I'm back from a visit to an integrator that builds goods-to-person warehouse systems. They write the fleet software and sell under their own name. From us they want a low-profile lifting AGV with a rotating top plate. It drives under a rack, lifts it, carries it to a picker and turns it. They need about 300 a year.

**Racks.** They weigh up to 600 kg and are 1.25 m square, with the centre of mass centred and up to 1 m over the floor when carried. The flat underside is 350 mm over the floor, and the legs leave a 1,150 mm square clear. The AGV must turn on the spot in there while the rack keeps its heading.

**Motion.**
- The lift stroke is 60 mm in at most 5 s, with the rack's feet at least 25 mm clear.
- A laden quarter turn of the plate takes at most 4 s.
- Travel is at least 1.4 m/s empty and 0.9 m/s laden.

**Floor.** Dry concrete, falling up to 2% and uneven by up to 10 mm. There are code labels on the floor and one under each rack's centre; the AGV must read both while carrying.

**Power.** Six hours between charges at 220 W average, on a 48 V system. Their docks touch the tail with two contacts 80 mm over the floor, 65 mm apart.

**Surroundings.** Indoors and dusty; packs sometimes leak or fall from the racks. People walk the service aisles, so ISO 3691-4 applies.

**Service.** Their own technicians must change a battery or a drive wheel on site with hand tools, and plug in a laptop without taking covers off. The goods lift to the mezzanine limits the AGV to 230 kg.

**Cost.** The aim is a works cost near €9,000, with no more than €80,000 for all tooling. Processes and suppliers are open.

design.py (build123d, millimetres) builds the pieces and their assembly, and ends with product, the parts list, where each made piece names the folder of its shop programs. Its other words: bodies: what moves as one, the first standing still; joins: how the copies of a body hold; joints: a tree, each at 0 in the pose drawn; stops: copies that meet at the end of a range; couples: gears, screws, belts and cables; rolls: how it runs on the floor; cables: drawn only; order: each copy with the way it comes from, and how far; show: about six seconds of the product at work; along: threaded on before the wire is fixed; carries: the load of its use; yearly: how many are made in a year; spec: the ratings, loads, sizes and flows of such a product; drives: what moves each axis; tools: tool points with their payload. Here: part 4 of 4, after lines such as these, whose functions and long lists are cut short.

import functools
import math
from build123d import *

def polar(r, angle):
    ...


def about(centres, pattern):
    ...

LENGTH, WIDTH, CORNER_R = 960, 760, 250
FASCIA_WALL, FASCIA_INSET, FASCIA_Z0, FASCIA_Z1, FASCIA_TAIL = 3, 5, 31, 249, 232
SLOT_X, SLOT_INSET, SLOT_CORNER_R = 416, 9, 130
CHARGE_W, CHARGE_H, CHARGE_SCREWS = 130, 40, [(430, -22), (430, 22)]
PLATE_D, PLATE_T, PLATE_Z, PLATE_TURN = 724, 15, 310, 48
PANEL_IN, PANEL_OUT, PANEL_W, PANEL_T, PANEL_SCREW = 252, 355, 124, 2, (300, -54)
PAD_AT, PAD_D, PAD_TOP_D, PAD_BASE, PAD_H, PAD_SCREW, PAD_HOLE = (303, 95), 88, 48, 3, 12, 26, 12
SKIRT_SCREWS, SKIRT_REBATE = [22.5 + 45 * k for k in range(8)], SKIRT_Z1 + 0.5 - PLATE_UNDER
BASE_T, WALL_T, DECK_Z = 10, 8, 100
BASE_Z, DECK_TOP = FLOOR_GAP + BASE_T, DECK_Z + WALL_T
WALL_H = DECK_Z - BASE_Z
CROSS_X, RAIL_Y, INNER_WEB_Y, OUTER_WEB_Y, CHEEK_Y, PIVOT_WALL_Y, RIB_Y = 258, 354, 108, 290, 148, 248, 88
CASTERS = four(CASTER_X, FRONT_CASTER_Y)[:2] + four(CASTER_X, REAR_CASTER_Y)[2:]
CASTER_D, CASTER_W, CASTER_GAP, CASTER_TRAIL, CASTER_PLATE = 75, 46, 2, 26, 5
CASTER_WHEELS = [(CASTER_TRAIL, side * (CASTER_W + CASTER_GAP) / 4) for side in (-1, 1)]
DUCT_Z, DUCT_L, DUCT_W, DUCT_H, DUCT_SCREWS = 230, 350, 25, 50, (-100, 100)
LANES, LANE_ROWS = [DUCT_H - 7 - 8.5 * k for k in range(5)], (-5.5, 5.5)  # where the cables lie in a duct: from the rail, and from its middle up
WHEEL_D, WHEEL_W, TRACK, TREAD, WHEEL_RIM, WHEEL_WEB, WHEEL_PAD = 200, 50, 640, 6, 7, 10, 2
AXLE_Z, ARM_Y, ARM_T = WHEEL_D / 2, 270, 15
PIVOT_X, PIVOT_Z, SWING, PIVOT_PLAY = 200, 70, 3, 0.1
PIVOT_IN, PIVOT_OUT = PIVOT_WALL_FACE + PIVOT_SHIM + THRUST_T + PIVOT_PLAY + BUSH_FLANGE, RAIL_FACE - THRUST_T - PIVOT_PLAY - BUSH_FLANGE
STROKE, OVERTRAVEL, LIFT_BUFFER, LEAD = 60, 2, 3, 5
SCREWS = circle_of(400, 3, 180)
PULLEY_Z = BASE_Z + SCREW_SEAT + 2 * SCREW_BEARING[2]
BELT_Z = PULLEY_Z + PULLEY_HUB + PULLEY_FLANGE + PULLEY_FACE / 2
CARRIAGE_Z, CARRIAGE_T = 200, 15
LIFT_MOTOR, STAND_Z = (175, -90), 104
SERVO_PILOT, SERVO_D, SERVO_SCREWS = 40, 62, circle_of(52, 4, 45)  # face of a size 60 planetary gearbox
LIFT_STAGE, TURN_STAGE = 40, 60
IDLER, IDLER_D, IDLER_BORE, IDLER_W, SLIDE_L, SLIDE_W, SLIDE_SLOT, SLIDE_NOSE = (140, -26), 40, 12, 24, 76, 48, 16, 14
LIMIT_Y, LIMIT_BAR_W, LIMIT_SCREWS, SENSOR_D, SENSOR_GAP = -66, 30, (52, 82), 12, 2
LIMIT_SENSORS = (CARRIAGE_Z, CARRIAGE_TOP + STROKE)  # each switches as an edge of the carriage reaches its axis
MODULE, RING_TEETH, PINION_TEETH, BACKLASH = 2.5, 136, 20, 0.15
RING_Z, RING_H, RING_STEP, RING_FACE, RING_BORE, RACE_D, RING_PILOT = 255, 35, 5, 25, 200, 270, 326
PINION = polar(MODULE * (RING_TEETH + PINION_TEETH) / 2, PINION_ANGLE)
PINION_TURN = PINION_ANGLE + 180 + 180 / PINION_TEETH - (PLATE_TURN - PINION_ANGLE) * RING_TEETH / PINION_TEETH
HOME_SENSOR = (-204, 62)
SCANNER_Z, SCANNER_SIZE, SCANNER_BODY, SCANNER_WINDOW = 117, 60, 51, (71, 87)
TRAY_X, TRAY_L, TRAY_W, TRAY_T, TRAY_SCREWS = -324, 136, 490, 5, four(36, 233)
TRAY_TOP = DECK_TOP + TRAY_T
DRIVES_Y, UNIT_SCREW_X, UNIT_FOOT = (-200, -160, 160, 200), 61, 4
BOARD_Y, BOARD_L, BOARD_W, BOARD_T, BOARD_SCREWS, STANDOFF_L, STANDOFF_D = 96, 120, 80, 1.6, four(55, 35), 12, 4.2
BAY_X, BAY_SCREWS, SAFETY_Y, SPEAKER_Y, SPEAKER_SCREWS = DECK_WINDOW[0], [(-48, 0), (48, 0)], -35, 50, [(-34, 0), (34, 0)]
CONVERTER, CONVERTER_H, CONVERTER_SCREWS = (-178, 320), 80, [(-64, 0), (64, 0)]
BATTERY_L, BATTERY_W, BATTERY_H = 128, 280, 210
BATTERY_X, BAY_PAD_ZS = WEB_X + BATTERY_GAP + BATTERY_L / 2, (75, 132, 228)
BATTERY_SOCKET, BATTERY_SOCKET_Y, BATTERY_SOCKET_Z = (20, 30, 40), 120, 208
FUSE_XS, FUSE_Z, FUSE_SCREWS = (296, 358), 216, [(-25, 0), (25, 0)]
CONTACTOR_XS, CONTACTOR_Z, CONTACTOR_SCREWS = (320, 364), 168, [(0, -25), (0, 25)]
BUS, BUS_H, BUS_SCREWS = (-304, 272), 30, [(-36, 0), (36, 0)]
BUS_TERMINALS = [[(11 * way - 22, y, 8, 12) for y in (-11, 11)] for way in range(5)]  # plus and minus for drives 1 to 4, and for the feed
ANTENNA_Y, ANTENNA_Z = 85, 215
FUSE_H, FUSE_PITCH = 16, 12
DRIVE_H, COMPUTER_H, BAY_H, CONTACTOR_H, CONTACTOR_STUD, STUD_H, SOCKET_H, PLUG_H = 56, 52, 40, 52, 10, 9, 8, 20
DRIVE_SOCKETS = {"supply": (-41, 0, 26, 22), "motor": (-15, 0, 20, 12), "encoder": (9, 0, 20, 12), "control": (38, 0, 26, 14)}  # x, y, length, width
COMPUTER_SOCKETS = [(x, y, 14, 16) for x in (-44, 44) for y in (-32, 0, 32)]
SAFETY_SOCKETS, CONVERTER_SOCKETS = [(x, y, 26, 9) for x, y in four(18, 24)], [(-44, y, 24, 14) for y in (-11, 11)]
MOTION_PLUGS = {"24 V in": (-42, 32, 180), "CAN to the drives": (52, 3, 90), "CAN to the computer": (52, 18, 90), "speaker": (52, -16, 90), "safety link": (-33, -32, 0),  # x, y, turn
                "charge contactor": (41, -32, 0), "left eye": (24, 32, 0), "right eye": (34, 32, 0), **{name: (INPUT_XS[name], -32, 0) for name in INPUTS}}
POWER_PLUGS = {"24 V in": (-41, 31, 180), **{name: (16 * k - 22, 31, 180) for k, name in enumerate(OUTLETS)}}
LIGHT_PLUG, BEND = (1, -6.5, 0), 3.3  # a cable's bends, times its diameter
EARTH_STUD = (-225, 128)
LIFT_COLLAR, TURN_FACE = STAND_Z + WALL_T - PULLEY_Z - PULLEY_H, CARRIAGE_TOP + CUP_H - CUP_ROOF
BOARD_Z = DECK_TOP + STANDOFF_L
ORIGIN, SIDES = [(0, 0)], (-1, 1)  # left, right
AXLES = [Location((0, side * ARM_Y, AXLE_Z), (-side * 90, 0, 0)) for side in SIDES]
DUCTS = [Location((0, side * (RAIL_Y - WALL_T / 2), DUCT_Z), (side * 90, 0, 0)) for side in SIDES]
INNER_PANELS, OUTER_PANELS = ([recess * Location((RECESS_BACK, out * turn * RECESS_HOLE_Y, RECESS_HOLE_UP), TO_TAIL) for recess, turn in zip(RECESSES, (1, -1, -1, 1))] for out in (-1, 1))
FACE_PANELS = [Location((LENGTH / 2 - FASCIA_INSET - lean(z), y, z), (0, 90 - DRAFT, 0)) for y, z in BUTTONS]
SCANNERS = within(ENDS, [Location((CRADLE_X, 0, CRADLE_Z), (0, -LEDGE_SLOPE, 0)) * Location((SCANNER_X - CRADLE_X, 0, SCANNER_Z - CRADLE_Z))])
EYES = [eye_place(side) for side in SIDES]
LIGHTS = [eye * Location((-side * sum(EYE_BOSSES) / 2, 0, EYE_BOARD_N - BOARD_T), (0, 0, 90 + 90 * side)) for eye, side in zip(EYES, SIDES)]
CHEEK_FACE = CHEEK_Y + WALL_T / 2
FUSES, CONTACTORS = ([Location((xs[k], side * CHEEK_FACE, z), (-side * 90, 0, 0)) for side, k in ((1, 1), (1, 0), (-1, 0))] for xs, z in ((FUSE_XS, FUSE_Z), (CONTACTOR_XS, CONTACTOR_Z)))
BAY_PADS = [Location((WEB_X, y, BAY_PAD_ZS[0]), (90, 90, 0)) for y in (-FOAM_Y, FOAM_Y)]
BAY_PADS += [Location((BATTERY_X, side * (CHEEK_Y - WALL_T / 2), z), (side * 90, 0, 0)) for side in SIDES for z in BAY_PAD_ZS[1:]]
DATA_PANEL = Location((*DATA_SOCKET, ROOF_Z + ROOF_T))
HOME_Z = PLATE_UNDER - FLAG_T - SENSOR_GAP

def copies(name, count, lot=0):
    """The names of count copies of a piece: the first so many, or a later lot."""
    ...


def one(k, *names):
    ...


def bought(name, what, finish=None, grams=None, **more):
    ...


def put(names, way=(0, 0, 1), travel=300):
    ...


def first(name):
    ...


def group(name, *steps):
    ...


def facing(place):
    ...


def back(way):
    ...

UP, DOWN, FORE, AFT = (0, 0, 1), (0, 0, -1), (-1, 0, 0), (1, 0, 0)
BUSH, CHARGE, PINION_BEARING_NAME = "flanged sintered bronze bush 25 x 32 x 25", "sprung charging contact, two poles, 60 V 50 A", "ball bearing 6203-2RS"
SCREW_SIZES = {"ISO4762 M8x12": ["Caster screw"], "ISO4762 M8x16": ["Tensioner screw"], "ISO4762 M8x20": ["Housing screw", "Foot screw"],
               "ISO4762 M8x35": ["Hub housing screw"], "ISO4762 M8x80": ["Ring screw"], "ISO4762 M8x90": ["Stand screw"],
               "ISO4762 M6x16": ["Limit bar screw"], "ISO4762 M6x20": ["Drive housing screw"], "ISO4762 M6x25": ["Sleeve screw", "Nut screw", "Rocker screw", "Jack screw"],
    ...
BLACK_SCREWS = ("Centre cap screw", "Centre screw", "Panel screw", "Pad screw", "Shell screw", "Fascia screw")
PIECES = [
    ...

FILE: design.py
    bought("Servo drive", "servo drive 48 V, 20 A rated, 60 A peak, with CAN, brake output, quick-stop input and safe torque off", "#2f3338 paint", 420),
    bought("Computer", "fanless navigation computer with Ethernet, CAN and dual-band wireless, 24 V 25 W", "aluminium", 850),
    bought("Safety controller", "two-channel safety controller with speed and ramp monitoring, instant and delayed outputs, 24 V 4 W", "yellow plastic", 260),
    bought("Converter", "potted DC converter 48 V to 24 V 200 W, IP67 with sealed plugs", "aluminium", 620), bought("Speaker", "speaker 8 ohm 3 W", "black plastic", 70),
    bought("Antenna", "adhesive dual-band antenna", "black plastic", 5), bought("Cable duct", "slotted cable duct 25 x 50", "grey plastic", 90),
    bought("Duct lid", "snap-on lid for cable duct 25 wide", "grey plastic", 20), bought("Cable grip", "split strain relief block with rubber inserts for ten cords", "black plastic", 20),
    bought("Distribution block", "covered distribution block, 58 V 100 A, with a minus bar and four fused ways, two of 30 A and two of 15 A", "black plastic", 140),
    bought("Bay pad", "adhesive foam pad 60 x 18 x 6 with a slide film", "black rubber", 2, material="foam"),
    bought("Battery", "lithium iron phosphate battery 48 V 30 Ah in a steel case, with protection, thermistors and CAN", "#27518f paint", 16000),
    bought("Grommet", "oval rubber grommet for a 76 x 35 hole in 8 mm", "black rubber", 12, material="rubber"), bought("Clamp pad", "adhesive foam pad 60 x 18 x 3", "black rubber", 1, material="foam"),
    bought("Fuse holder", "two-way fuse holder with an 80 A and a 10 A fuse, 58 V", "black plastic", 55), bought("Charge fuse holder", "fuse holder with 25 A 58 V fuse", "black plastic", 45),
    bought("Contactor", "sealed DC contactor 80 V 100 A with terminal boots, 24 V coil", "#d8d4c8 plastic", 190),
    bought("Precharge unit", "precharge unit, 22 ohm PTC resistor with 5 A fuse, 58 V", "black plastic", 45),
    bought("Charge block", CHARGE, "black plastic", 300), bought("Charge contact", CHARGE, "copper", 45),
    *[bought(name, size, "blackened steel" if name in BLACK_SCREWS else None) for size, names in SCREW_SIZES.items() for name in names],
]

SIDE_NAMES = ("left", "right")
BODIES = {
    "chassis": ["Base plate-1"],
    **{f"{name} arm": one(k, "Swing arm", "Caster mount", "Pivot sleeve", "Wheel gearmotor", "Hub housing", "Housing spacer", "Housing circlip") + one(k + 2, "Caster plate")
       + copies("Pivot bush", 2, k) + copies("Rocker screw", 4, k) + copies("Caster screw", 4, k + 2) + copies("Hub bearing outer", 2, k) + copies("Hub housing screw", 4, k)
       for k, name in enumerate(SIDE_NAMES)},
    **{f"{name} wheel": one(k, "Wheel hub", "Wheel gearmotor shaft", "Hub spacer", "Hub circlip", "Wheel core", "Wheel tread")
       + copies("Hub bearing inner", 2, k) + copies("Wheel screw", 6, k) for k, name in enumerate(SIDE_NAMES)},
    **{f"caster fork {k + 1}": one(k, "Caster fork") for k in range(4)},
    **{f"caster wheel {k + 1}": one(k, "Caster wheel") for k in range(8)},
    **{f"lift screw {k + 1}": one(k, "Ball screw", "Pulley", "Lock nut") + copies("Screw bearing inner", 2, k) for k in range(3)},
    "lift motor shaft": ["Lift gearmotor shaft-1", "Pulley-4", "Shaft cap-1", "Cap screw-1"],
    "idler": ["Idler outer-1"],
    "carriage": one(0, "Carriage", "Drive housing", "Turn gearmotor", "Pinion bearing outer", "Home switch", "Ring support", "Slewing ring inner") + ["Switch nut-3"] + copies("Ball nut", 3) + copies("Guide sleeve", 3)
    + copies("Guide bush", 6) + copies("Sleeve screw", 12) + copies("Nut screw", 18) + copies("Drive housing screw", 4) + copies("Gearmotor screw", 4, 1) + copies("Ring screw", 12),
    "pinion": ["Pinion-1", "Turn gearmotor shaft-1", "Pinion bearing inner-1", "Pinion shim-1", "Pinion key-1", "Shaft cap-3", "Cap screw-3"],
    "turntable": one(0, "Top plate", "Slewing ring gear", "Centre ring", "Lens tube") + ["Camera window-2"] + copies("Plate screw", 8) + copies("Skirt half", 2) + copies("Skirt screw", 8)
    + copies("Home flag", 2) + copies("Flag screw", 4) + copies("Panel", 4) + copies("Panel screw", 4) + copies("Pad base", 4) + copies("Pad", 4) + copies("Pad screw", 8)
    + copies("Centre screw", 6) + copies("Centre cap screw", 2),
}


def hinge(name, on, moves, point, axis, **more):
    return {"name": name, "type": "hinge", "on": on, "moves": moves, "at": list(point), "axis": list(axis), **more}


ACROSS = (0, 1, 0)
JOINTS = [
    *[hinge(f"{name} rocker", "chassis", f"{name} arm", (PIVOT_X, side * (ARM_Y + (PIVOT_IN + PIVOT_OUT) / 2), PIVOT_Z), ACROSS, range=[-SWING, SWING]) for name, side in zip(SIDE_NAMES, SIDES)],
    *[hinge(f"{name} wheel", f"{name} arm", f"{name} wheel", (0, side * TRACK / 2, AXLE_Z), ACROSS) for name, side in zip(SIDE_NAMES, SIDES)],
    *[hinge(f"caster swivel {k + 1}", body, f"caster fork {k + 1}", (*CASTERS[k], DECK_Z - CASTER_PLATE - 6), UP) for k, body in enumerate(("chassis", "chassis", "left arm", "right arm"))],
    *[hinge(f"caster wheel {k + 1}", f"caster fork {k // 2 + 1}", f"caster wheel {k + 1}", (*p, CASTER_D / 2), ACROSS) for k, p in enumerate(about(CASTERS, CASTER_WHEELS))],
    {"name": "lift", "type": "slide", "on": "chassis", "moves": "carriage", "at": [0, 0, CARRIAGE_Z], "axis": list(UP), "range": [-OVERTRAVEL, STROKE + OVERTRAVEL]},
    *[hinge(f"lift screw {k + 1}", "chassis", f"lift screw {k + 1}", (*p, PULLEY_Z), UP) for k, p in enumerate(SCREWS)],
    hinge("lift motor", "chassis", "lift motor shaft", (*LIFT_MOTOR, STAND_Z), UP),
    hinge("idler", "chassis", "idler", (*IDLER, BELT_Z), UP),
    hinge("turntable", "carriage", "turntable", (0, 0, RING_Z + RING_H / 2), UP),
    hinge("pinion", "carriage", "pinion", (*PINION, TURN_FACE), UP),
]
COUPLES = [
    *[{"follows": f"lift screw {k + 1}", "drive": "lift", "ratio": -360 / LEAD, "between": one(k, "Ball screw", "Ball nut"), "unit": True} for k in range(3)],
    {"follows": "lift motor", "drive": "lift screw 2", "between": ["Pulley-4", "Pulley-2"], "belt": "Lift belt-1"},
    # The belt is not twisted: the idler runs on its back and so turns the other way
    {"follows": "idler", "drive": "lift screw 3", "between": ["Idler outer-1", "Pulley-3"], "belt": "Lift belt-1", "crossed": True},
    {"follows": "pinion", "drive": "turntable", "ratio": -RING_TEETH / PINION_TEETH, "between": ["Pinion-1", "Slewing ring gear-1"]},
]

LONG_WALLS, FRONT_WALLS, REAR_WALLS = (copies(a, 2) + copies(b, 2) for a, b in (("Side rail", "Lift rib"), ("Inner web", "Outer web"), ("Pivot wall", "Battery cheek")))
JOINS = [
    # Welds are MAG fillets.
    *[[wall, "Base plate-1", "weld"] for wall in copies("Cross wall", 2) + LONG_WALLS + FRONT_WALLS + REAR_WALLS + ["Jack lug-1"] + copies("Buffer post", 2)],
    *[[wall, f"Cross wall-{k + 1}", "weld"] for k, walls in enumerate((FRONT_WALLS, REAR_WALLS)) for wall in LONG_WALLS + walls],
    *[["Front deck-1", wall, "weld"] for wall in ["Cross wall-1"] + FRONT_WALLS],
    *[one(k, "Caster mount", "Swing arm") + ["weld"] for k in range(2)],
    *[[bush, f"Pivot sleeve-{k + 1}", "press"] for k in range(2) for bush in copies("Pivot bush", 2, k)],
    *[[pin, plate, "press"] for pin, plate in zip(copies("Cover pin", 8), 4 * ["Base plate-1"] + 2 * ["Front deck-1"] + 2 * ["Tail bar-1"])],
    ["Pinion bearing outer-1", "Drive housing-1", "press"],
    *[[ring, f"Wheel hub-{k + 1}", "press"] for k in range(2) for ring in copies("Hub bearing inner", 2, k)],
    *[one(k, "Wheel tread", "Wheel core") + ["overmould"] for k in range(2)],
    *[one(k, *pair) + ["snap"] for k in range(2) for pair in (("Hub circlip", "Wheel hub"), ("Housing circlip", "Hub housing"))],
    *[one(k, "Bearing circlip", "Screw housing") + ["snap"] for k in range(3)],
    *[[buffer, f"Guide post-{k % 3 + 1}", "press"] for k, buffer in enumerate(copies("Lift buffer", 6))],
    *[one(k, "Guide post", "Post foot") + ["press"] for k in range(3)],
    *[[bush, f"Guide sleeve-{k % 3 + 1}", "press"] for k, bush in enumerate(copies("Guide bush", 6))],
    *[one(k, "Pad", "Pad base") + ["overmould"] for k in range(4)],
    *[[standoff, "Electronics tray-1", "press"] for standoff in copies("Standoff", 8)],
    # Glass lies in silicone; covers are bonded with a tough acrylic adhesive.
    ["Camera window-1", "Window ring-1", "glue"], ["Camera window-2", "Lens tube-1", "glue"], ["Lens tube-1", "Centre ring-1", "glue"],
    *[[bumper, "Base plate-1", "glue"] for bumper in copies("Bumper", 4)],
    *[[piece, fascia, "glue"] for k, fascia in enumerate(("Front fascia-1", "Rear fascia-1")) for piece in copies("Recess insert", 2, k) + copies("Cover clip", 2, k) + one(k, "Slot ceiling", "Scanner bezel")],
    *[[piece, "Front fascia-1", "glue"] for piece in one(0, "Left eye lens", "Right eye lens") + copies("Antenna", 2)],
    *[[piece, "Shell-1", "glue"] for piece in copies("Screw well", 4) + copies("Cover block", 4) + ["Hatch frame-1"]],
    *[[pad, "Battery clamp-1", "glue"] for pad in copies("Clamp pad", 2)],
    *[[pad, wall, "glue"] for k, wall in enumerate(["Cross wall-2"] + copies("Battery cheek", 2)) for pad in copies("Bay pad", 2, k)],
    *[one(k, "Duct lid", "Cable duct") + ["snap"] for k in range(2)],
    ["Hatch-1", "Hatch frame-1", "snap"], *[[clip, pin, "snap"] for clip, pin in zip(copies("Cover clip", 4), copies("Cover pin", 4, 1))],
    ["Grommet-1", "Cross wall-1", "snap"],
]


def drive_module(k):
    out, name = facing(AXLES[k]), SIDE_NAMES[k]
    bearings = [[inner, outer] for inner, outer in zip(copies("Hub bearing inner", 2, k), copies("Hub bearing outer", 2, k))]
    return [
        group(f"{name} hub", first(f"Hub housing-{k + 1}"), put(bearings[0], out, 60), put(one(k, "Hub spacer", "Housing spacer"), out, 60), put(bearings[1], out, 60),
              put(one(k, "Housing circlip"), out, 20), put(one(k, "Wheel hub"), out, 70), put(one(k, "Hub circlip"), back(out), 20)),
        group(f"{name} wheel", first(f"Wheel core-{k + 1}"), put(one(k, "Wheel tread"), out, 60)),
        group(f"{name} pivot", first(f"Pivot sleeve-{k + 1}"), put(f"Pivot bush-{2 * k + 1}", back(out), 30), put(f"Pivot bush-{2 * k + 2}", out, 30)),
        group(f"{name} drive", first(f"Swing arm-{k + 1}"), put(one(k, "Caster mount"), DOWN, 20), put(f"@{name} pivot", back(out), 90), put(copies("Rocker screw", 4, k), out, 90),
              put(one(k, "Wheel gearmotor", "Wheel gearmotor shaft"), back(out), 70), put(f"@{name} hub", out, 70), put(copies("Hub housing screw", 4, k), out, 90),
              put(f"@{name} wheel", out, 60), put(copies("Wheel screw", 6, k), out, 30)),
        put(f"@{name} drive"), put(copies("Thrust washer", 2, k)), put(one(k, "Pivot shim")), put(one(k, "Pivot pin"), out, 130), put(one(k, "Keeper screw"), out, 30),
    ]


def screw_unit(k):
    bearings = [[inner, outer] for inner, outer in zip(copies("Screw bearing inner", 2, k), copies("Screw bearing outer", 2, k))]
    return [
        group(f"spindle {k + 1}", {"put": one(k, "Ball screw", "Ball nut")}, put(one(k, "Pulley"), DOWN, 80)),
        group(f"screw unit {k + 1}", first(f"Screw housing-{k + 1}"), put(bearings[0], UP, 40), put(bearings[1], UP, 40), put(one(k, "Bearing circlip"), UP, 20),
              put(f"@spindle {k + 1}", UP, 50), put(one(k, "Lock nut"), DOWN, 20)),
        put(f"@screw unit {k + 1}"),
        group(f"post {k + 1}", first(f"Post foot-{k + 1}"), put(one(k, "Guide post"), UP, 90), put(one(k + 3, "Stop collar"), DOWN, 20), put(one(k + 3, "Collar screw"), DOWN, 30),
              put(one(k, "Lift buffer"))), put(f"@post {k + 1}"),
    ]


def fascia_steps(k, *devices):
    """Clips, bezel and inserts of the front (0) or rear (1) fascia; devices: the inner and the outer one of each insert."""
    steps = [put(copies("Cover clip", 2, k), (1 - 2 * k, 0, 0), 260), put(one(k, "Scanner bezel"), UP, 80)]
    for n, pair in enumerate(devices, 2 * k):
        out = facing(INNER_PANELS[n])
        steps += [put(one(n, "Recess insert"), back(out), 220), put(pair, out, 70), put(one(n, "Panel nut") + one(n + 4, "Panel nut"), back(out), 220)]
    return steps


def end_steps(k):
    """Scanner and cover brackets of the front (0) or rear (1) end."""
    return [put(one(k, "Scanner bracket")), put(copies("Scanner foot screw", 2, k)), put(one(k, "Laser scanner")),
            *[put(copies("Scanner screw", 2, 2 * k + n), (0, side * (1 - 2 * k), 0), 30) for n, side in enumerate(SIDES)], put(copies("Cover bracket", 2, k)), put(copies("Bracket screw", 4, k))]


HIND_SCREWS = ["Caster screw-10", "Caster screw-13"]  # they slip in over the rear casters' wheels, and the fork is swung aside for the key
# Post feet and screw housings drop into their milled seats, so nothing of the lift is aligned by hand.
ORDER = [
    first("Base plate-1"), put(copies("Cross wall", 2)), put(LONG_WALLS), put(FRONT_WALLS + REAR_WALLS + ["Jack lug-1"] + copies("Buffer post", 2)), put("Front deck-1"), put(copies("Cover pin", 6)),
    put("Grommet-1", AFT, 20), put("Limit bar-1"), put(copies("Limit bar screw", 2), AFT, 40),
    group("lower window", first("Window ring-1"), put("Camera window-1", UP, 20)), put("@lower window"), put(copies("Window screw", 4)),
    put(copies("Buffer", 4)), *drive_module(0), *drive_module(1),
    *[put(one(k, "Caster plate", "Caster fork") + copies("Caster wheel", 2, k), DOWN, 110) for k in range(4)],
    put([name for name in copies("Caster screw", 16) if name not in HIND_SCREWS], DOWN, 110),
    *[{"put": [name], "path": [[0, 0, -14], [0, -side * CASTER_W / 2, 0], [0, 0, -96]]} for name, side in zip(HIND_SCREWS, SIDES)],
    put(["Safety controller-1", "Speaker-1", "Converter-1", "Distribution block-1"]), put(copies("Bay screw", 8)), put(copies("Cable duct", 2) + ["Cable grip-1"]),
    *[put(copies("Duct screw", 2, k), facing(DUCTS[k]), 70) for k in range(2)], put(copies("Grip screw", 2), facing(DUCTS[1]), 70),
    *screw_unit(0), *screw_unit(1), *screw_unit(2), put(copies("Housing screw", 12) + copies("Foot screw", 12)),
    group("tensioner", first("Tensioner slide-1"), put("Tensioner post-1", UP, 20), put("Collar screw-7", DOWN, 30),
          put(["Idler inner-1", "Idler outer-1"], UP, 40), put("Shaft cap-2", UP, 20), put("Cap screw-2", UP, 30)),
    put("@tensioner"), put(copies("Tensioner screw", 2)), group("jack", first("Jack screw-1"), put("Jack nut-1", FORE, 30)), put("@jack", AFT, 20), put(copies("Stand pillar", 3)),
    group("lift drive", first("Stand plate-1"), put(["Lift gearmotor-1", "Lift gearmotor shaft-1"], UP, 60), put(copies("Gearmotor screw", 4), DOWN, 60),
          put("Pulley-4", DOWN, 50), put("Shaft cap-1", DOWN, 20), put("Cap screw-1", DOWN, 30)),
    put("@lift drive"), put(copies("Stand screw", 3)), {"put": ["Lift belt-1"], "in_place": "wound"},
    group("cameras", first("Camera bridge-1"), put("Camera-1", DOWN, 130), put("Camera-2", UP, 30), put(copies("Camera screw", 4), UP, 70), put(copies("Camera nut", 4), DOWN, 130),
          put("Polariser-1", DOWN, 70), put("Polariser-2", UP, 20)),
    put("@cameras"), put(copies("Bridge screw", 5)),
    *[group(f"sleeve {k + 1}", first(f"Guide sleeve-{k + 1}"), put(f"Guide bush-{k + 1}", DOWN, 30), put(f"Guide bush-{k + 4}", UP, 30)) for k in range(3)],
    group("carriage", first("Carriage-1"), *[put(f"@sleeve {k + 1}", DOWN, 130) for k in range(3)], put(copies("Sleeve screw", 12), UP, 40), put("Drive housing-1", UP, 40),
          put(copies("Drive housing screw", 4), UP, 60), put(["Turn gearmotor-1", "Turn gearmotor shaft-1"], DOWN, 190), put(copies("Gearmotor screw", 4, 1), UP, 60),
          put(["Pinion bearing inner-1", "Pinion bearing outer-1"], UP, 50), put("Pinion shim-1", UP, 40), put("Pinion key-1", (*polar(1, PINION_TURN), 0), 10),
          put("Pinion-1", UP, 40), put("Shaft cap-3", UP, 20), put("Cap screw-3", UP, 30), put("Home switch-1", UP, 110), put("Switch nut-3", UP, 100)),
    put("@carriage"), put(copies("Nut screw", 18)), put(copies("Lift buffer", 3, 1)), put(copies("Stop collar", 3)), put(copies("Collar screw", 3)),
    put("Ring support-1"), put(["Slewing ring inner-1", "Slewing ring gear-1"]), put(copies("Ring screw", 12)),
    group("electronics", first("Electronics tray-1"), put(copies("Standoff", 8), DOWN, 20), put(copies("Servo drive", 4) + one(0, "Computer", "Motion board", "Power board"), UP, 100),
          put(copies("Unit screw", 12) + copies("Board screw", 8), UP, 110)),
    put("@electronics"), put(copies("Roof pillar", 4)), put("Limit switch-1", FORE, 40), put("Switch nut-1", FORE, 50), *end_steps(0),
    group("roof", first("Drip roof-1"), put("Data socket-1", UP, 50), put("Panel nut-11", DOWN, 50)),
    put("@roof"), put(copies("Roof screw", 4)), put("Limit switch-2", FORE, 40), put("Switch nut-2", FORE, 50),
    *[step for k, unit in enumerate(("Precharge unit-1", "Fuse holder-1", "Charge fuse holder-1")) for step in (
        put([unit] + one(k, "Contactor"), facing(FUSES[k]), 240), put(copies("Fuse screw", 2, k) + copies("Contactor screw", 2, k), facing(FUSES[k]), 240))],
    *[step for k, side in enumerate(SIDES) for step in (put(one(k, "Drip cover"), (0, side, 0), 240), put(copies("Drip screw", 2, k), (0, side, 0), 240))],
    *[put(copies("Bay pad", 2, k), facing(BAY_PADS[2 * k]), 20) for k in range(3)], put("Battery-1", AFT), group("clamp", first("Battery clamp-1"), put(copies("Clamp pad", 2), DOWN, 20)), put("@clamp"), put(copies("Clamp screw", 2)),
    group("tail", first("Tail bar-1"), put(copies("Cover pin", 2, 3), UP, 30), put(["Charge block-1"] + copies("Charge contact", 2), DOWN, 20),
          put(copies("Charge block screw", 2), DOWN, 60), *end_steps(1)),
    put("@tail"), put(copies("Tail screw", 2)),
    *[put(one(k, "Duct lid"), facing(DUCTS[k]), 15) for k in range(2)], put(copies("Bumper", 4), DOWN, 30),
    group("front fascia", first("Front fascia-1"), *fascia_steps(0, ["Distance sensor-1", "Stop button-1"], ["Distance sensor-2", "Stop button-2"]), put(copies("Antenna", 2), AFT, 200),
          *[step for k, eye in enumerate(("Left eye lens-1", "Right eye lens-1")) for step in (
              put(eye, facing(EYES[k]), 120), put(one(k, "Light board"), back(facing(EYES[k])), 220), put(copies("Light screw", 2, k), back(facing(EYES[k])), 220))], put("Slot ceiling-1", UP, 20)),
    group("rear fascia", first("Rear fascia-1"), put(["Release button-1", "Reset button-1"], facing(FACE_PANELS[0]), 60), put(copies("Panel nut", 2, 4), back(facing(FACE_PANELS[0])), 260),
          *fascia_steps(1, ["Service socket-1", "Stop button-3"], ["Main switch-1", "Stop button-4"]), put("Slot ceiling-2", UP, 20)),
    put("@front fascia", FORE, 260), put("@rear fascia", AFT, 260), put(copies("Fascia screw", 2), FORE, 80), put(copies("Fascia screw", 2, 1), AFT, 80),
    group("shell", first("Shell-1"), put(copies("Screw well", 4) + ["Hatch frame-1"], DOWN), put(copies("Cover block", 4), DOWN, 60)),
    put("@shell", UP, 320), put(copies("Shell screw", 4)), put("Hatch-1", UP, 60),
    group("plate", first("Top plate-1"), put(copies("Home flag", 2), DOWN, 20), put(copies("Flag screw", 4), DOWN, 20), put(copies("Skirt half", 2), DOWN, 30),
          *[put(one(k, "Skirt screw"), (*polar(1, PLATE_TURN + angle), 0), 30) for k, angle in enumerate(SKIRT_SCREWS)]),
    put("@plate", UP, 100), put(copies("Plate screw", 8), UP, 50), put(copies("Panel", 4), UP, 30), put(copies("Panel screw", 4), UP, 30),
    *[step for k in range(4) for step in (group(f"pad {k + 1}", first(f"Pad base-{k + 1}"), put(one(k, "Pad"), UP, 20)), put(f"@pad {k + 1}", UP, 30))], put(copies("Pad screw", 8), UP, 40),
    group("centre", first("Lens tube-1"), put("Camera window-2", DOWN, 20), put("Centre ring-1", UP, 20)), put("@centre", UP, 60),
    put(copies("Centre screw", 6) + copies("Centre cap screw", 2), UP, 40),
]

# ================================================================ cables
RED, BLACK_CORE, MOTOR_CORD, SIGNAL, SAFETY, NETWORK, EARTH = (f"{colour} plastic" for colour in ("red", "black", "orange", "grey", "yellow", "green", "#9acd32"))


def cable(d, finish, *corners):
    """A cable along corners (x, y, z) with round bends; a corner that is not on the chassis names its body last."""
    points, bodies = [Vector(*c[:3]) for c in corners], [c[3] if len(c) > 3 else "chassis" for c in corners]
    ways = [(b - a).normalized() for a, b in zip(points, points[1:])]
    stops = [(bodies[0], points[0], ways[0])]
    for body, point, come, go in zip(bodies[1:], points[1:], ways, ways[1:]):
        reach = BEND * d * math.tan(math.radians(come.get_angle(go)) / 2)
        middle = point + (go - come).normalized() * (math.hypot(reach, BEND * d) - BEND * d)
        stops += [(body, point - come * reach, come), (body, middle, (come + go).normalized()), (body, point + go * reach, go)]
    stops.append((bodies[-1], points[-1], ways[-1]))
    return {"d": d, "finish": finish, "through": [[body, [round(v, 2) for v in point], [round(v, 4) for v in way]] for body, point, way in stops]}


def plug(x, y, z, level):
    """Down from a level into an upright socket."""
    return [(x, y, level), (x, y, z)]


def drive(k, socket, level, shift=0):
    return plug(TRAY_X + DRIVE_SOCKETS[socket][0] + shift, DRIVES_Y[k], TRAY_TOP + DRIVE_H + SOCKET_H + PLUG_H, level)


def computer(k, level, shift=0):
    return plug(TRAY_X + COMPUTER_SOCKETS[k][0], COMPUTER_SOCKETS[k][1] + shift, TRAY_TOP + COMPUTER_H + SOCKET_H, level)

def safety(k, level, shift=0):
    return plug(SAFETY_SOCKETS[k][0] - BAY_X + shift, SAFETY_SOCKETS[k][1] + SAFETY_Y, BASE_Z + BAY_H + SOCKET_H, level)


def converter(k, level, shift=0):
    return plug(CONVERTER[0] + CONVERTER_SOCKETS[k][0] + shift, CONVERTER[1] + CONVERTER_SOCKETS[k][1], BASE_Z + CONVERTER_H + SOCKET_H, level)


def bus(way, pole, level):
    x, y, *_ = BUS_TERMINALS[way][pole]
    return plug(BUS[0] + x, BUS[1] + y, DECK_TOP + BUS_H + SOCKET_H, level)


def motion(name, level, shift=0):
    return plug(TRAY_X + MOTION_PLUGS[name][0] + shift, MOTION_PLUGS[name][1] - BOARD_Y, BOARD_Z + BOARD_T, level)


def power(name, level, shift=0):
    return plug(TRAY_X + POWER_PLUGS[name][0] + shift, POWER_PLUGS[name][1] + BOARD_Y, BOARD_Z + BOARD_T + SOCKET_H, level)


def tail(place, depth, reach, x=0, y=0):
    """Straight out of the back of a device."""
    return [tuple((place * Location((x, y, -z))).position) for z in (depth, depth + reach)]


def scanner(k, side, reach):
    """Straight out of a side of the front (0) or rear (1) scanner, over its bracket."""
    return [tuple((SCANNERS[k] * Location((0, side * (SCANNER_SIZE / 2 + y), SCANNER_BODY - 10))).position) for y in (0, reach)]


def fuse(k, terminal, reach):
    """Straight out of a terminal on a cheek."""
    return tail(FUSES[k], -FUSE_H - SOCKET_H, -reach, terminal * FUSE_PITCH)


def stud(k, up, reach):
    """Straight out of a contactor's upper (1) or lower (-1) stud."""
    return tail(CONTACTORS[k], -CONTACTOR_H - STUD_H, -reach, 0, up * CONTACTOR_STUD * (1 if k == 2 else -1))


def battery(side, up, reach):
    """Sideways out of the battery's charge (-1) or load (1) plug."""
    return [(BATTERY_X - (BATTERY_L + BATTERY_SOCKET[0]) / 2, side * (BATTERY_SOCKET_Y + BATTERY_SOCKET[1] / 2 + y), BATTERY_SOCKET_Z + up) for y in (0, reach)]


def duct(side, column, row, rear, front):
    """Along a duct, from x = rear to x = -front; column 0 is its inmost lane, and row 1 its upper one."""
    return [(x, side * (RAIL_Y - WALL_T / 2 - LANES[column]), DUCT_Z + LANE_ROWS[row]) for x in (rear, -front)]


def window(lane, level, x, rise, up=0):
    """Down behind the front cross wall from a level, through its middle window, and up into the bay."""
    y, z = 4.6 * lane, BASE_Z + WALL_H / 2 + up
    return [(-x, y, level), (-x, y, z), (-CROSS_X - 16, y, z), (-CROSS_X - 36, y, rise)]


def on(body, corners):
    return [(*corner, body) for corner in corners]


def out_of(socket):
    return socket[::-1]


FUSE_Y, STUD_Y, COIL_Y = CHEEK_FACE + FUSE_H + SOCKET_H / 2, CHEEK_FACE + CONTACTOR_H + STUD_H / 2, CHEEK_FACE + 30
LIFT_PLUG_Z, TURN_PLUG_Z = STAND_Z + WALL_T + LIFT_STAGE + SERVO_D / 2 + 1, TURN_FACE - TURN_STAGE - SERVO_D / 2 - 1
SERVO_X, WHEEL_PLUG_Y, EDGE_X = 216, 173, 468
LOOP_X, BYPASS_X = 250, 288  # the turntable's loop swells as the lift rises, and the fixed leads pass behind it
# Rails
#   48 V, battery, 30 Ah, 80 A fuse: through contactors 2 and 1 in series to the distribution block, in 10 mm2 cores.
#     From there each drive has a pair of 4 mm2 cores and a fuse of its own: 30 A for a wheel, 15 A for the lift and the turntable.
#     The precharge unit bridges contactor 1 only: the safety controller closes 2, and 1 a second later; open, 2 cuts the precharge too.
#   48 V, battery, 10 A fuse: through the main switch to the converter.
#   24 V, converter, 8 A: the power board fuses it for the computer with cameras and scanners (3 A), the brakes (4 A), the safety controller (2 A) and the motion board (2 A).
#   5 V and 3.3 V, 0.5 A: made on the motion board.
#   Charge, 58 V, 15 A, 25 A fuse: the contacts are dead until the motion board closes contactor 3. A hand charger in the service socket feeds that fuse directly, and so wakes a flat battery.
# Drives 1 to 4 (20 A rated, 60 A peak) work the left wheel (19 A, 57 A), the lift and the turntable (10 A, 30 A each) and the right wheel.
#   Each motor has an orange cord for its phases and its brake, and a grey one for its encoder.
#   One control cord runs from drive to drive with CAN, the brakes' 24 V, their release line, the quick-stop line and both channels of safe torque off.
#   While it is held, the release button opens both wheel brakes with the robot's 24 V, or with that of a pack in the service socket.
# The safety controller reads four stop buttons (the front two in series), the reset button, the bumpers, both scanners, both wheel encoders and both outputs of both lift switches.
#   It takes the robot as empty, and allows over 1 m/s, only while both outputs of the lower switch are on and both of the upper off; outputs that disagree stop it.
#   It picks the scanners' fields by speed, direction and lift, and grants the motion board's request for the narrow field (24 V; none means wide) only under 0.3 m/s.
#   Each field, the narrow one too, is longer than the stop. The bumpers have 2 mm of stroke: they guard only the last 30 mm of docking, at 0.03 m/s.
#   A stop is of category 1. At once the quick-stop line to the drives and RUN to the motion board fall to 0 V, and the drives brake on their own ramp, 1.2 m/s2 empty and 0.6 laden.
#   At standstill, or as soon as the encoders show that the ramp isn't kept, torque and contactors 1 and 2 drop, and the brakes close.
# The motion board has RUN and the lift's two ends from the safety controller, reads the home switch and both distance sensors, and works the eyes and the speaker.
#   Its plugs differ by kind, so no lead fits where it would do harm: supply MC 3.5, contactor VH, speaker PH, and XH with 2 pins for an eye, 3 for a sensor, 4 for CAN and 5 for the safety link.
# The computer reads both cameras, both scanners and the data socket by Ethernet, whose cords carry their 24 V. There is no fan.
# A cord of several cores, supply and return among them, is drawn as one cable, without its crimped lugs
CABLES = [
    # Battery, fuses, contactors, drives
    *[cable(6, RED, *battery(side, FUSE_Z - BATTERY_SOCKET_Z, FUSE_Y - BATTERY_SOCKET_Y - BATTERY_SOCKET[1] / 2), (FUSE_XS[0] - FUSE_PITCH - 5, side * FUSE_Y, FUSE_Z))
      for side in SIDES],
    *[cable(6, RED, *fuse(k, 1, 61), *out_of(stud(k, 1, 17))) for k in (1, 2)],
    cable(6, RED, (CONTACTOR_XS[0] + 5, STUD_Y, CONTACTOR_Z - CONTACTOR_STUD), (CONTACTOR_XS[1] - 5, STUD_Y, CONTACTOR_Z - CONTACTOR_STUD)),
    cable(3, RED, *fuse(0, -1, 23), *out_of(stud(1, -1, 17))),
    cable(3, RED, *fuse(0, 1, 19), (CONTACTOR_XS[1], STUD_Y, CONTACTOR_Z + CONTACTOR_STUD + 5)),
    cable(6, RED, *stud(0, 1, 11), (305, 282, 226), *duct(1, 2, 1, LOOP_X, 240), *bus(4, 0, 156)),
    cable(6, BLACK_CORE, *battery(1, -12, 32), (BYPASS_X, 226, 196), (BYPASS_X, 283, 230), *duct(1, 1, 1, LOOP_X, 221), *bus(4, 1, 155)),
    cable(4, RED, *out_of(bus(0, 0, 200)), (-366, 209, 235), *drive(0, "supply", 235, -6)),
    cable(4, BLACK_CORE, *out_of(bus(0, 1, 225)), (-379, 240, 233), *drive(0, "supply", 228, 6)),
    cable(4, RED, *out_of(bus(1, 0, 177)), (-340, 211, 224), *drive(1, "supply", 213, -6)),
    cable(4, BLACK_CORE, *out_of(bus(1, 1, 225)), (-355, 200, 233), *drive(1, "supply", 222, 6)),
    cable(4, RED, *out_of(bus(2, 0, 205)), (-345, 222, 215), *drive(2, "supply", 218, -6)),
    cable(4, BLACK_CORE, *out_of(bus(2, 1, 215)), (-350, 222, 222), *drive(2, "supply", 218, 6)),
    cable(4, RED, *out_of(bus(3, 0, 161)), (-331, 233, 198), *drive(3, "supply", 216, -6)),
    cable(4, BLACK_CORE, *out_of(bus(3, 1, 195)), (-335, 240, 210), *drive(3, "supply", 212, 6)),
    # Charging
    cable(6, RED, (452, -CHARGE_W / 2, 88), (452, -74, 88), (446, -150, 128), (364, -232, 166), *out_of(stud(2, -1, 21))),
    cable(6, BLACK_CORE, (462, -CHARGE_W / 2, 76), (462, -80, 76), (434, -190, 144), (316, -197, 195), *out_of(battery(-1, -12, 25))),
    cable(4, RED, *tail(INNER_PANELS[2], 36, 18, -5, 3), (320, -FUSE_Y, FUSE_Z), (FUSE_XS[0] + FUSE_PITCH + 5, -FUSE_Y, FUSE_Z)),
    cable(4, BLACK_CORE, *tail(INNER_PANELS[2], 36, 24, 4, -4), (421, -184, 124), (425, -140, 141), *plug(455, -45, DECK_Z, 111)),
    cable(3, SIGNAL, (CONTACTOR_XS[0] - 19, -COIL_Y, CONTACTOR_Z), (284, -COIL_Y, CONTACTOR_Z), (212, -262, 160), *duct(-1, 1, 0, 212, 190), (-233, -148, 162),
          *motion("charge contactor", 147)),
    # Main switch and converter; the battery's minus is common to both its plugs.
    cable(4, RED, *fuse(1, 0, 54), (359, 226, 215), *out_of(tail(INNER_PANELS[3], 36, 14, -5, 0))),
    cable(4, RED, *tail(INNER_PANELS[3], 36, 14, 4, -3), (342, 256, 166), *duct(1, 3, 0, 191, 176), *converter(1, 172, 6)),
    cable(4, BLACK_CORE, *battery(1, -2, 32), (305, 250, 206), (270, 335, 204), *duct(1, 4, 0, 189, 176), *converter(1, 183, -6)),
    # 24 V
    cable(5, BLACK_CORE, *out_of(converter(0, 158)), (-272, 103, 160), *power("24 V in", 144)),
    cable(4, BLACK_CORE, *out_of(power("COMPUTER", 174)), *computer(2, 189, 4)),
    cable(4, BLACK_CORE, *out_of(power("BRAKES", 209)), *drive(2, "control", 211, -10)),
    cable(4, BLACK_CORE, *out_of(power("SAFETY", 150)), *window(1, 130, 242, 94), *safety(3, 94, 10)),
    cable(4, BLACK_CORE, *out_of(power("SENSORS", 157)), (-340, -50, 188), *motion("24 V in", 127)),
    # Motors and encoders. The wheels' cords flex in a slanting span, and the turntable's in a loop from their plugs to the cable grip, well behind the tyre.
    *[cable(9, MOTOR_CORD, *on(f"{name} arm", [(-186, side * WHEEL_PLUG_Y, AXLE_Z), (-186, side * 142, AXLE_Z), (-186, side * 142, 153)]), (-259, side * 279, 205), *drive(k, "motor", 237))
      for name, side, k in (("left", -1, 0), ("right", 1, 3))],
    *[cable(5, SIGNAL, *on(f"{name} arm", [(-218, side * WHEEL_PLUG_Y, AXLE_Z), (-218, side * 154, AXLE_Z), (-218, side * 154, 131)]), (-258, side * 242, 204), *drive(k, "encoder", 217, -5))
      for name, side, k in (("left", -1, 0), ("right", 1, 3))],
    cable(7, MOTOR_CORD, (SERVO_X, -230, LIFT_PLUG_Z), (245, -230, LIFT_PLUG_Z), *duct(-1, 0, 1, 225, 195), *drive(1, "motor", 220)),
    cable(5, SIGNAL, (SERVO_X, -259, LIFT_PLUG_Z), (239, -259, LIFT_PLUG_Z), *duct(-1, 0, 0, 220, 188), *drive(1, "encoder", 214)),
    cable(7, MOTOR_CORD, *on("carriage", [(SERVO_X, 225, TURN_PLUG_Z), (LOOP_X, 225, TURN_PLUG_Z)]), *duct(1, 0, 0, LOOP_X, 203), *drive(2, "motor", 223)),
    cable(5, SIGNAL, *on("carriage", [(SERVO_X, 254, TURN_PLUG_Z), (242, 254, TURN_PLUG_Z)]), *duct(1, 0, 1, 226, 180), *drive(2, "encoder", 216)),
    # CAN and the drives' control
    *[cable(5, SIGNAL, *out_of(drive(k, "control", level, shift)), *drive(k + 1, "control", level, shift)) for k, (level, shift) in enumerate(((214, 10), (216, 3.3), (215, 10)))],
    cable(4, SIGNAL, *out_of(motion("CAN to the drives", 180)), *drive(1, "control", 220, -10)),
    cable(4, SIGNAL, *out_of(motion("CAN to the computer", 186)), *computer(3, 188, -4)),
    cable(4, SIGNAL, *battery(-1, -2, 61), *duct(-1, 1, 1, 231, 200), *drive(0, "control", 209, 3.3)),
    cable(3, SIGNAL, *tail(INNER_PANELS[2], 36, 7, 2, 6), (402, -122, 148), *out_of(tail(FACE_PANELS[0], 36, 5, 4, 0))),
    cable(3, SIGNAL, *tail(FACE_PANELS[0], 36, 13, -4, 0), (421, -188, 175), (393, -243, 184), *duct(-1, 2, 1, 223, 198), *drive(0, "control", 210, -3.3)),
    # Stop circuit
    cable(4, SAFETY, *tail(OUTER_PANELS[1], 36, 9), (-247, 228, 144), *window(6, 89, 249, 67), (-325, 21, 87), *safety(1, 103, -3.3)),
    cable(3, SAFETY, *tail(OUTER_PANELS[0], 36, 17, 6), (-378.5, -234, 126), (-391, -205, 126), (-391, 205, 126), (-378.5, 234, 126), *out_of(tail(OUTER_PANELS[1], 36, 17, 6))),
    cable(4, SAFETY, *tail(OUTER_PANELS[2], 36, 10), *duct(-1, 3, 0, 176, 177), *window(-6, 90, 232, 88), *safety(2, 94, 10)),
    cable(4, SAFETY, *tail(OUTER_PANELS[3], 36, 14, -4, 0), *duct(1, 4, 1, 226, 174), (-254, 213, 154), *window(5, 95, 247, 86), *safety(1, 99, 3.3)),
    cable(3, SAFETY, *tail(FACE_PANELS[1], 36, 25), (396, 166, 141), (366, 201, 135), *out_of(tail(OUTER_PANELS[3], 36, 15, 4, 0))),
    *[cable(3, SAFETY, (end * EDGE_X, -80, BASE_Z), (end * EDGE_X, -80, 48), (end * EDGE_X, 80, 48), (end * EDGE_X, 80, BASE_Z)) for end in (-1, 1)],
    cable(3, SAFETY, (-EDGE_X, -95, BASE_Z), (-EDGE_X, -95, 77), *safety(0, 90, -10)),
    cable(3, SAFETY, (240, -367.6, BASE_Z), (240, -367.6, 87), (214, -342, 182), *duct(-1, 4, 0, 175, 194), *window(-5, 97, 236, 82), *safety(2, 91, 3.3)),
    cable(3, SAFETY, (CONTACTOR_XS[0] + 19, COIL_Y, CONTACTOR_Z), (CONTACTOR_XS[1] - 19, COIL_Y, CONTACTOR_Z)),
    cable(4, SAFETY, (CONTACTOR_XS[0] - 19, COIL_Y, CONTACTOR_Z), (286, COIL_Y, CONTACTOR_Z), (278, 280, CONTACTOR_Z), *duct(1, 2, 0, 195, 181), *window(4, 120, 246, 72), *safety(1, 99, 10)),
    cable(4, SAFETY, (-448, -11, SCANNER_Z - 0.6), (-448, -11, 93), *safety(1, 93, -10)),
    cable(4, SAFETY, *scanner(1, 1, 10), (402, -110, 172), (400, -196, 193), *duct(-1, 4, 1, 255, 186), (-241, -266, 172), *window(-4, 88, 243, 84), *safety(2, 95, -3.3)),
    cable(3, SAFETY, *out_of(drive(0, "encoder", 210, 5)), (-229, -121, 187), *window(-3, 83, 248, 72), *safety(2, 93, -10)),
    cable(3, SAFETY, *out_of(drive(3, "encoder", 208, 5)), (-268, 143, 222), *window(3, 84, 249, 75), *safety(3, 93, -10)),
    cable(4, SAFETY, *out_of(motion("safety link", 143, 5)), (-244, -98, 185), *window(-2, 101, 241, 85), *safety(0, 93, 10)),
    cable(4, SAFETY, (-288, LIMIT_Y, LIMIT_SENSORS[0]), (-307, LIMIT_Y, LIMIT_SENSORS[0]), (-278, 15, 179), *window(-1, 134, 238, 76, 3), *safety(0, 95, 3.3)),
    cable(4, SAFETY, (-288, LIMIT_Y, LIMIT_SENSORS[1]), (-307, LIMIT_Y, LIMIT_SENSORS[1]), (-294, 1, 270), (-251, -2, 250), *window(-1, 176, 248, 82, 8), *safety(0, 99, -3.3)),
    cable(4, SAFETY, *out_of(drive(2, "control", 223, -3.3)), *window(2, 116, 243, 89), *safety(3, 94)),
    # Sensors, antennas, eyes and speaker
    *[cable(5, NETWORK, (-22, side * 10, z), (-130, side * 10, z), (-194, y, 174), (-229, y, 190), *computer(k, 190)) for side, z, y, k in ((-1, 134, -38, 4), (1, 166, 38, 5))],
    cable(5, NETWORK, *scanner(0, 1, 9), (-417, 55, 178), *computer(1, 194, 4)),
    cable(5, NETWORK, *scanner(1, -1, 6), (404, 124, 175), (385, 235, 228), *duct(1, 3, 1, 252, 187), (-229, 310, 215), *computer(3, 202, 4)),
    cable(4, NETWORK, *tail(DATA_PANEL, 36, 11), *computer(1, 184, -4)),
    *[cable(2.5, BLACK_CORE, (2 + FASCIA_WALL - SLOT_X, side * (ANTENNA_Y - 30), ANTENNA_Z), (-407, side * (ANTENNA_Y - 30), ANTENNA_Z), *computer(1 + side, 180, -4))
      for side in SIDES],
    # The home switch's lead hangs in a bight as deep as the stroke, beside the camera's cord.
    cable(4, SIGNAL, *on("carriage", [(*HOME_SENSOR, HOME_Z - 98 - drop) for drop in (0, STROKE)]), (-300, HOME_SENSOR[1], 185), (-331, -32, 201), *motion("HOME", 156)),
    cable(3, SIGNAL, *tail(INNER_PANELS[0], 36, 6), (-401, -105, 158), *motion("NEAR_LEFT", 163)),
    cable(3, SIGNAL, *tail(INNER_PANELS[1], 36, 6), (-385, -49, 165), *motion("NEAR_RIGHT", 138)),
    *[cable(1.6, core, *tail(LIGHTS[k], 0, reach, LIGHT_PLUG[0] - 2 * pin, LIGHT_PLUG[1]), *[(x, y, z + 2 * pin) for x, y, z in way], *motion(f"{SIDE_NAMES[k]} eye", level, 2.5 * pin))
      for k, (reach, level, way) in enumerate(((3, 136, [(-381, -248, 199), (-382, -102, 148), (-312, -68, 147)]),
                                               (9, 148, [(-380, 223, 184), (-386, 128, 174), (-381, -37, 183), (-301, -62, 157)])))
      for pin, core in enumerate((RED, BLACK_CORE))],
    cable(3, SIGNAL, *out_of(motion("speaker", 143)), *window(0, 109, 243, 73), *plug(-BAY_X, SPEAKER_Y, BASE_Z + 32, 72)),
    cable(3, EARTH, (EARTH_STUD[0] - 4, EARTH_STUD[1], 33), (-241, EARTH_STUD[1], 33), (-231, 152, 124), *plug(TRAY_X + UNIT_SCREW_X, DRIVES_Y[2], TRAY_TOP + UNIT_FOOT + 4, 135)),
]

product = {
    "name": "Low-profile lifting AGV with turntable",
    "yearly": 300,
    "pieces": {name: entry for piece in PIECES for name, entry in piece.items()},
    "bodies": BODIES,
    "joins": JOINS,
    "joints": JOINTS,
    "couples": COUPLES,
    "stops": [{"joint": f"{name} rocker", "at": end, "between": [f"{piece}-{k + 1}", f"Buffer-{k + n}"]}
              for k, name in enumerate(SIDE_NAMES) for end, piece, n in ((-SWING, "Swing arm", 1), (SWING, "Caster mount", 3))]
    + [{"joint": "lift", "at": end, "between": one(k, "Guide bush", "Lift buffer")} for end, k in ((-OVERTRAVEL, 0), (STROKE + OVERTRAVEL, 3))],
    "rolls": {"along": list(FORE), "wheels": [["left wheel", "Wheel tread-1"], ["right wheel", "Wheel tread-2"]] + [[f"caster wheel {k + 1}", f"Caster wheel-{k + 1}"] for k in range(8)]},
    # The lift's gearmotor could push 18 kN; its drive limits the current to what the screws and stops are sized for.
    "drives": [
        *[{"joint": f"{name} wheel", "by": one(k, "Wheel gearmotor", "Wheel gearmotor shaft"), "rated": 43, "peak": 120, "speed": 900, "brake": True} for k, name in enumerate(SIDE_NAMES)],
        {"joint": "lift", "by": ["Lift gearmotor-1", "Lift gearmotor shaft-1"], "rated": 8000, "peak": 12000, "speed": 15, "brake": True},
        {"joint": "turntable", "by": ["Turn gearmotor-1", "Turn gearmotor shaft-1"], "rated": 300, "peak": 450, "speed": 60, "brake": True},
    ],
    "tools": [{"on": "Top plate-1", "at": [0, 0, PLATE_Z], "payload_kg": 600}],
    "carries": [{"on": copies("Pad", 4), "newtons": 5900}],
    "cables": CABLES,
    "order": ORDER,
    "show": [{"move": {"roll": 500}, "seconds": 1.3}, {"move": {"lift": STROKE}, "light": True, "seconds": 1.3}, {"move": {"turntable": 180}, "seconds": 1.8},
             {"move": {"roll": 1000}, "seconds": 1.3}, {"move": {"lift": 0}, "seconds": 1}],
    "spec": {"size": [LENGTH, WIDTH, PLATE_Z + PANEL_T + PAD_BASE + PAD_H], "grams": 200000, "volts": 48, "watts": 220, "run_hours": 6},
}
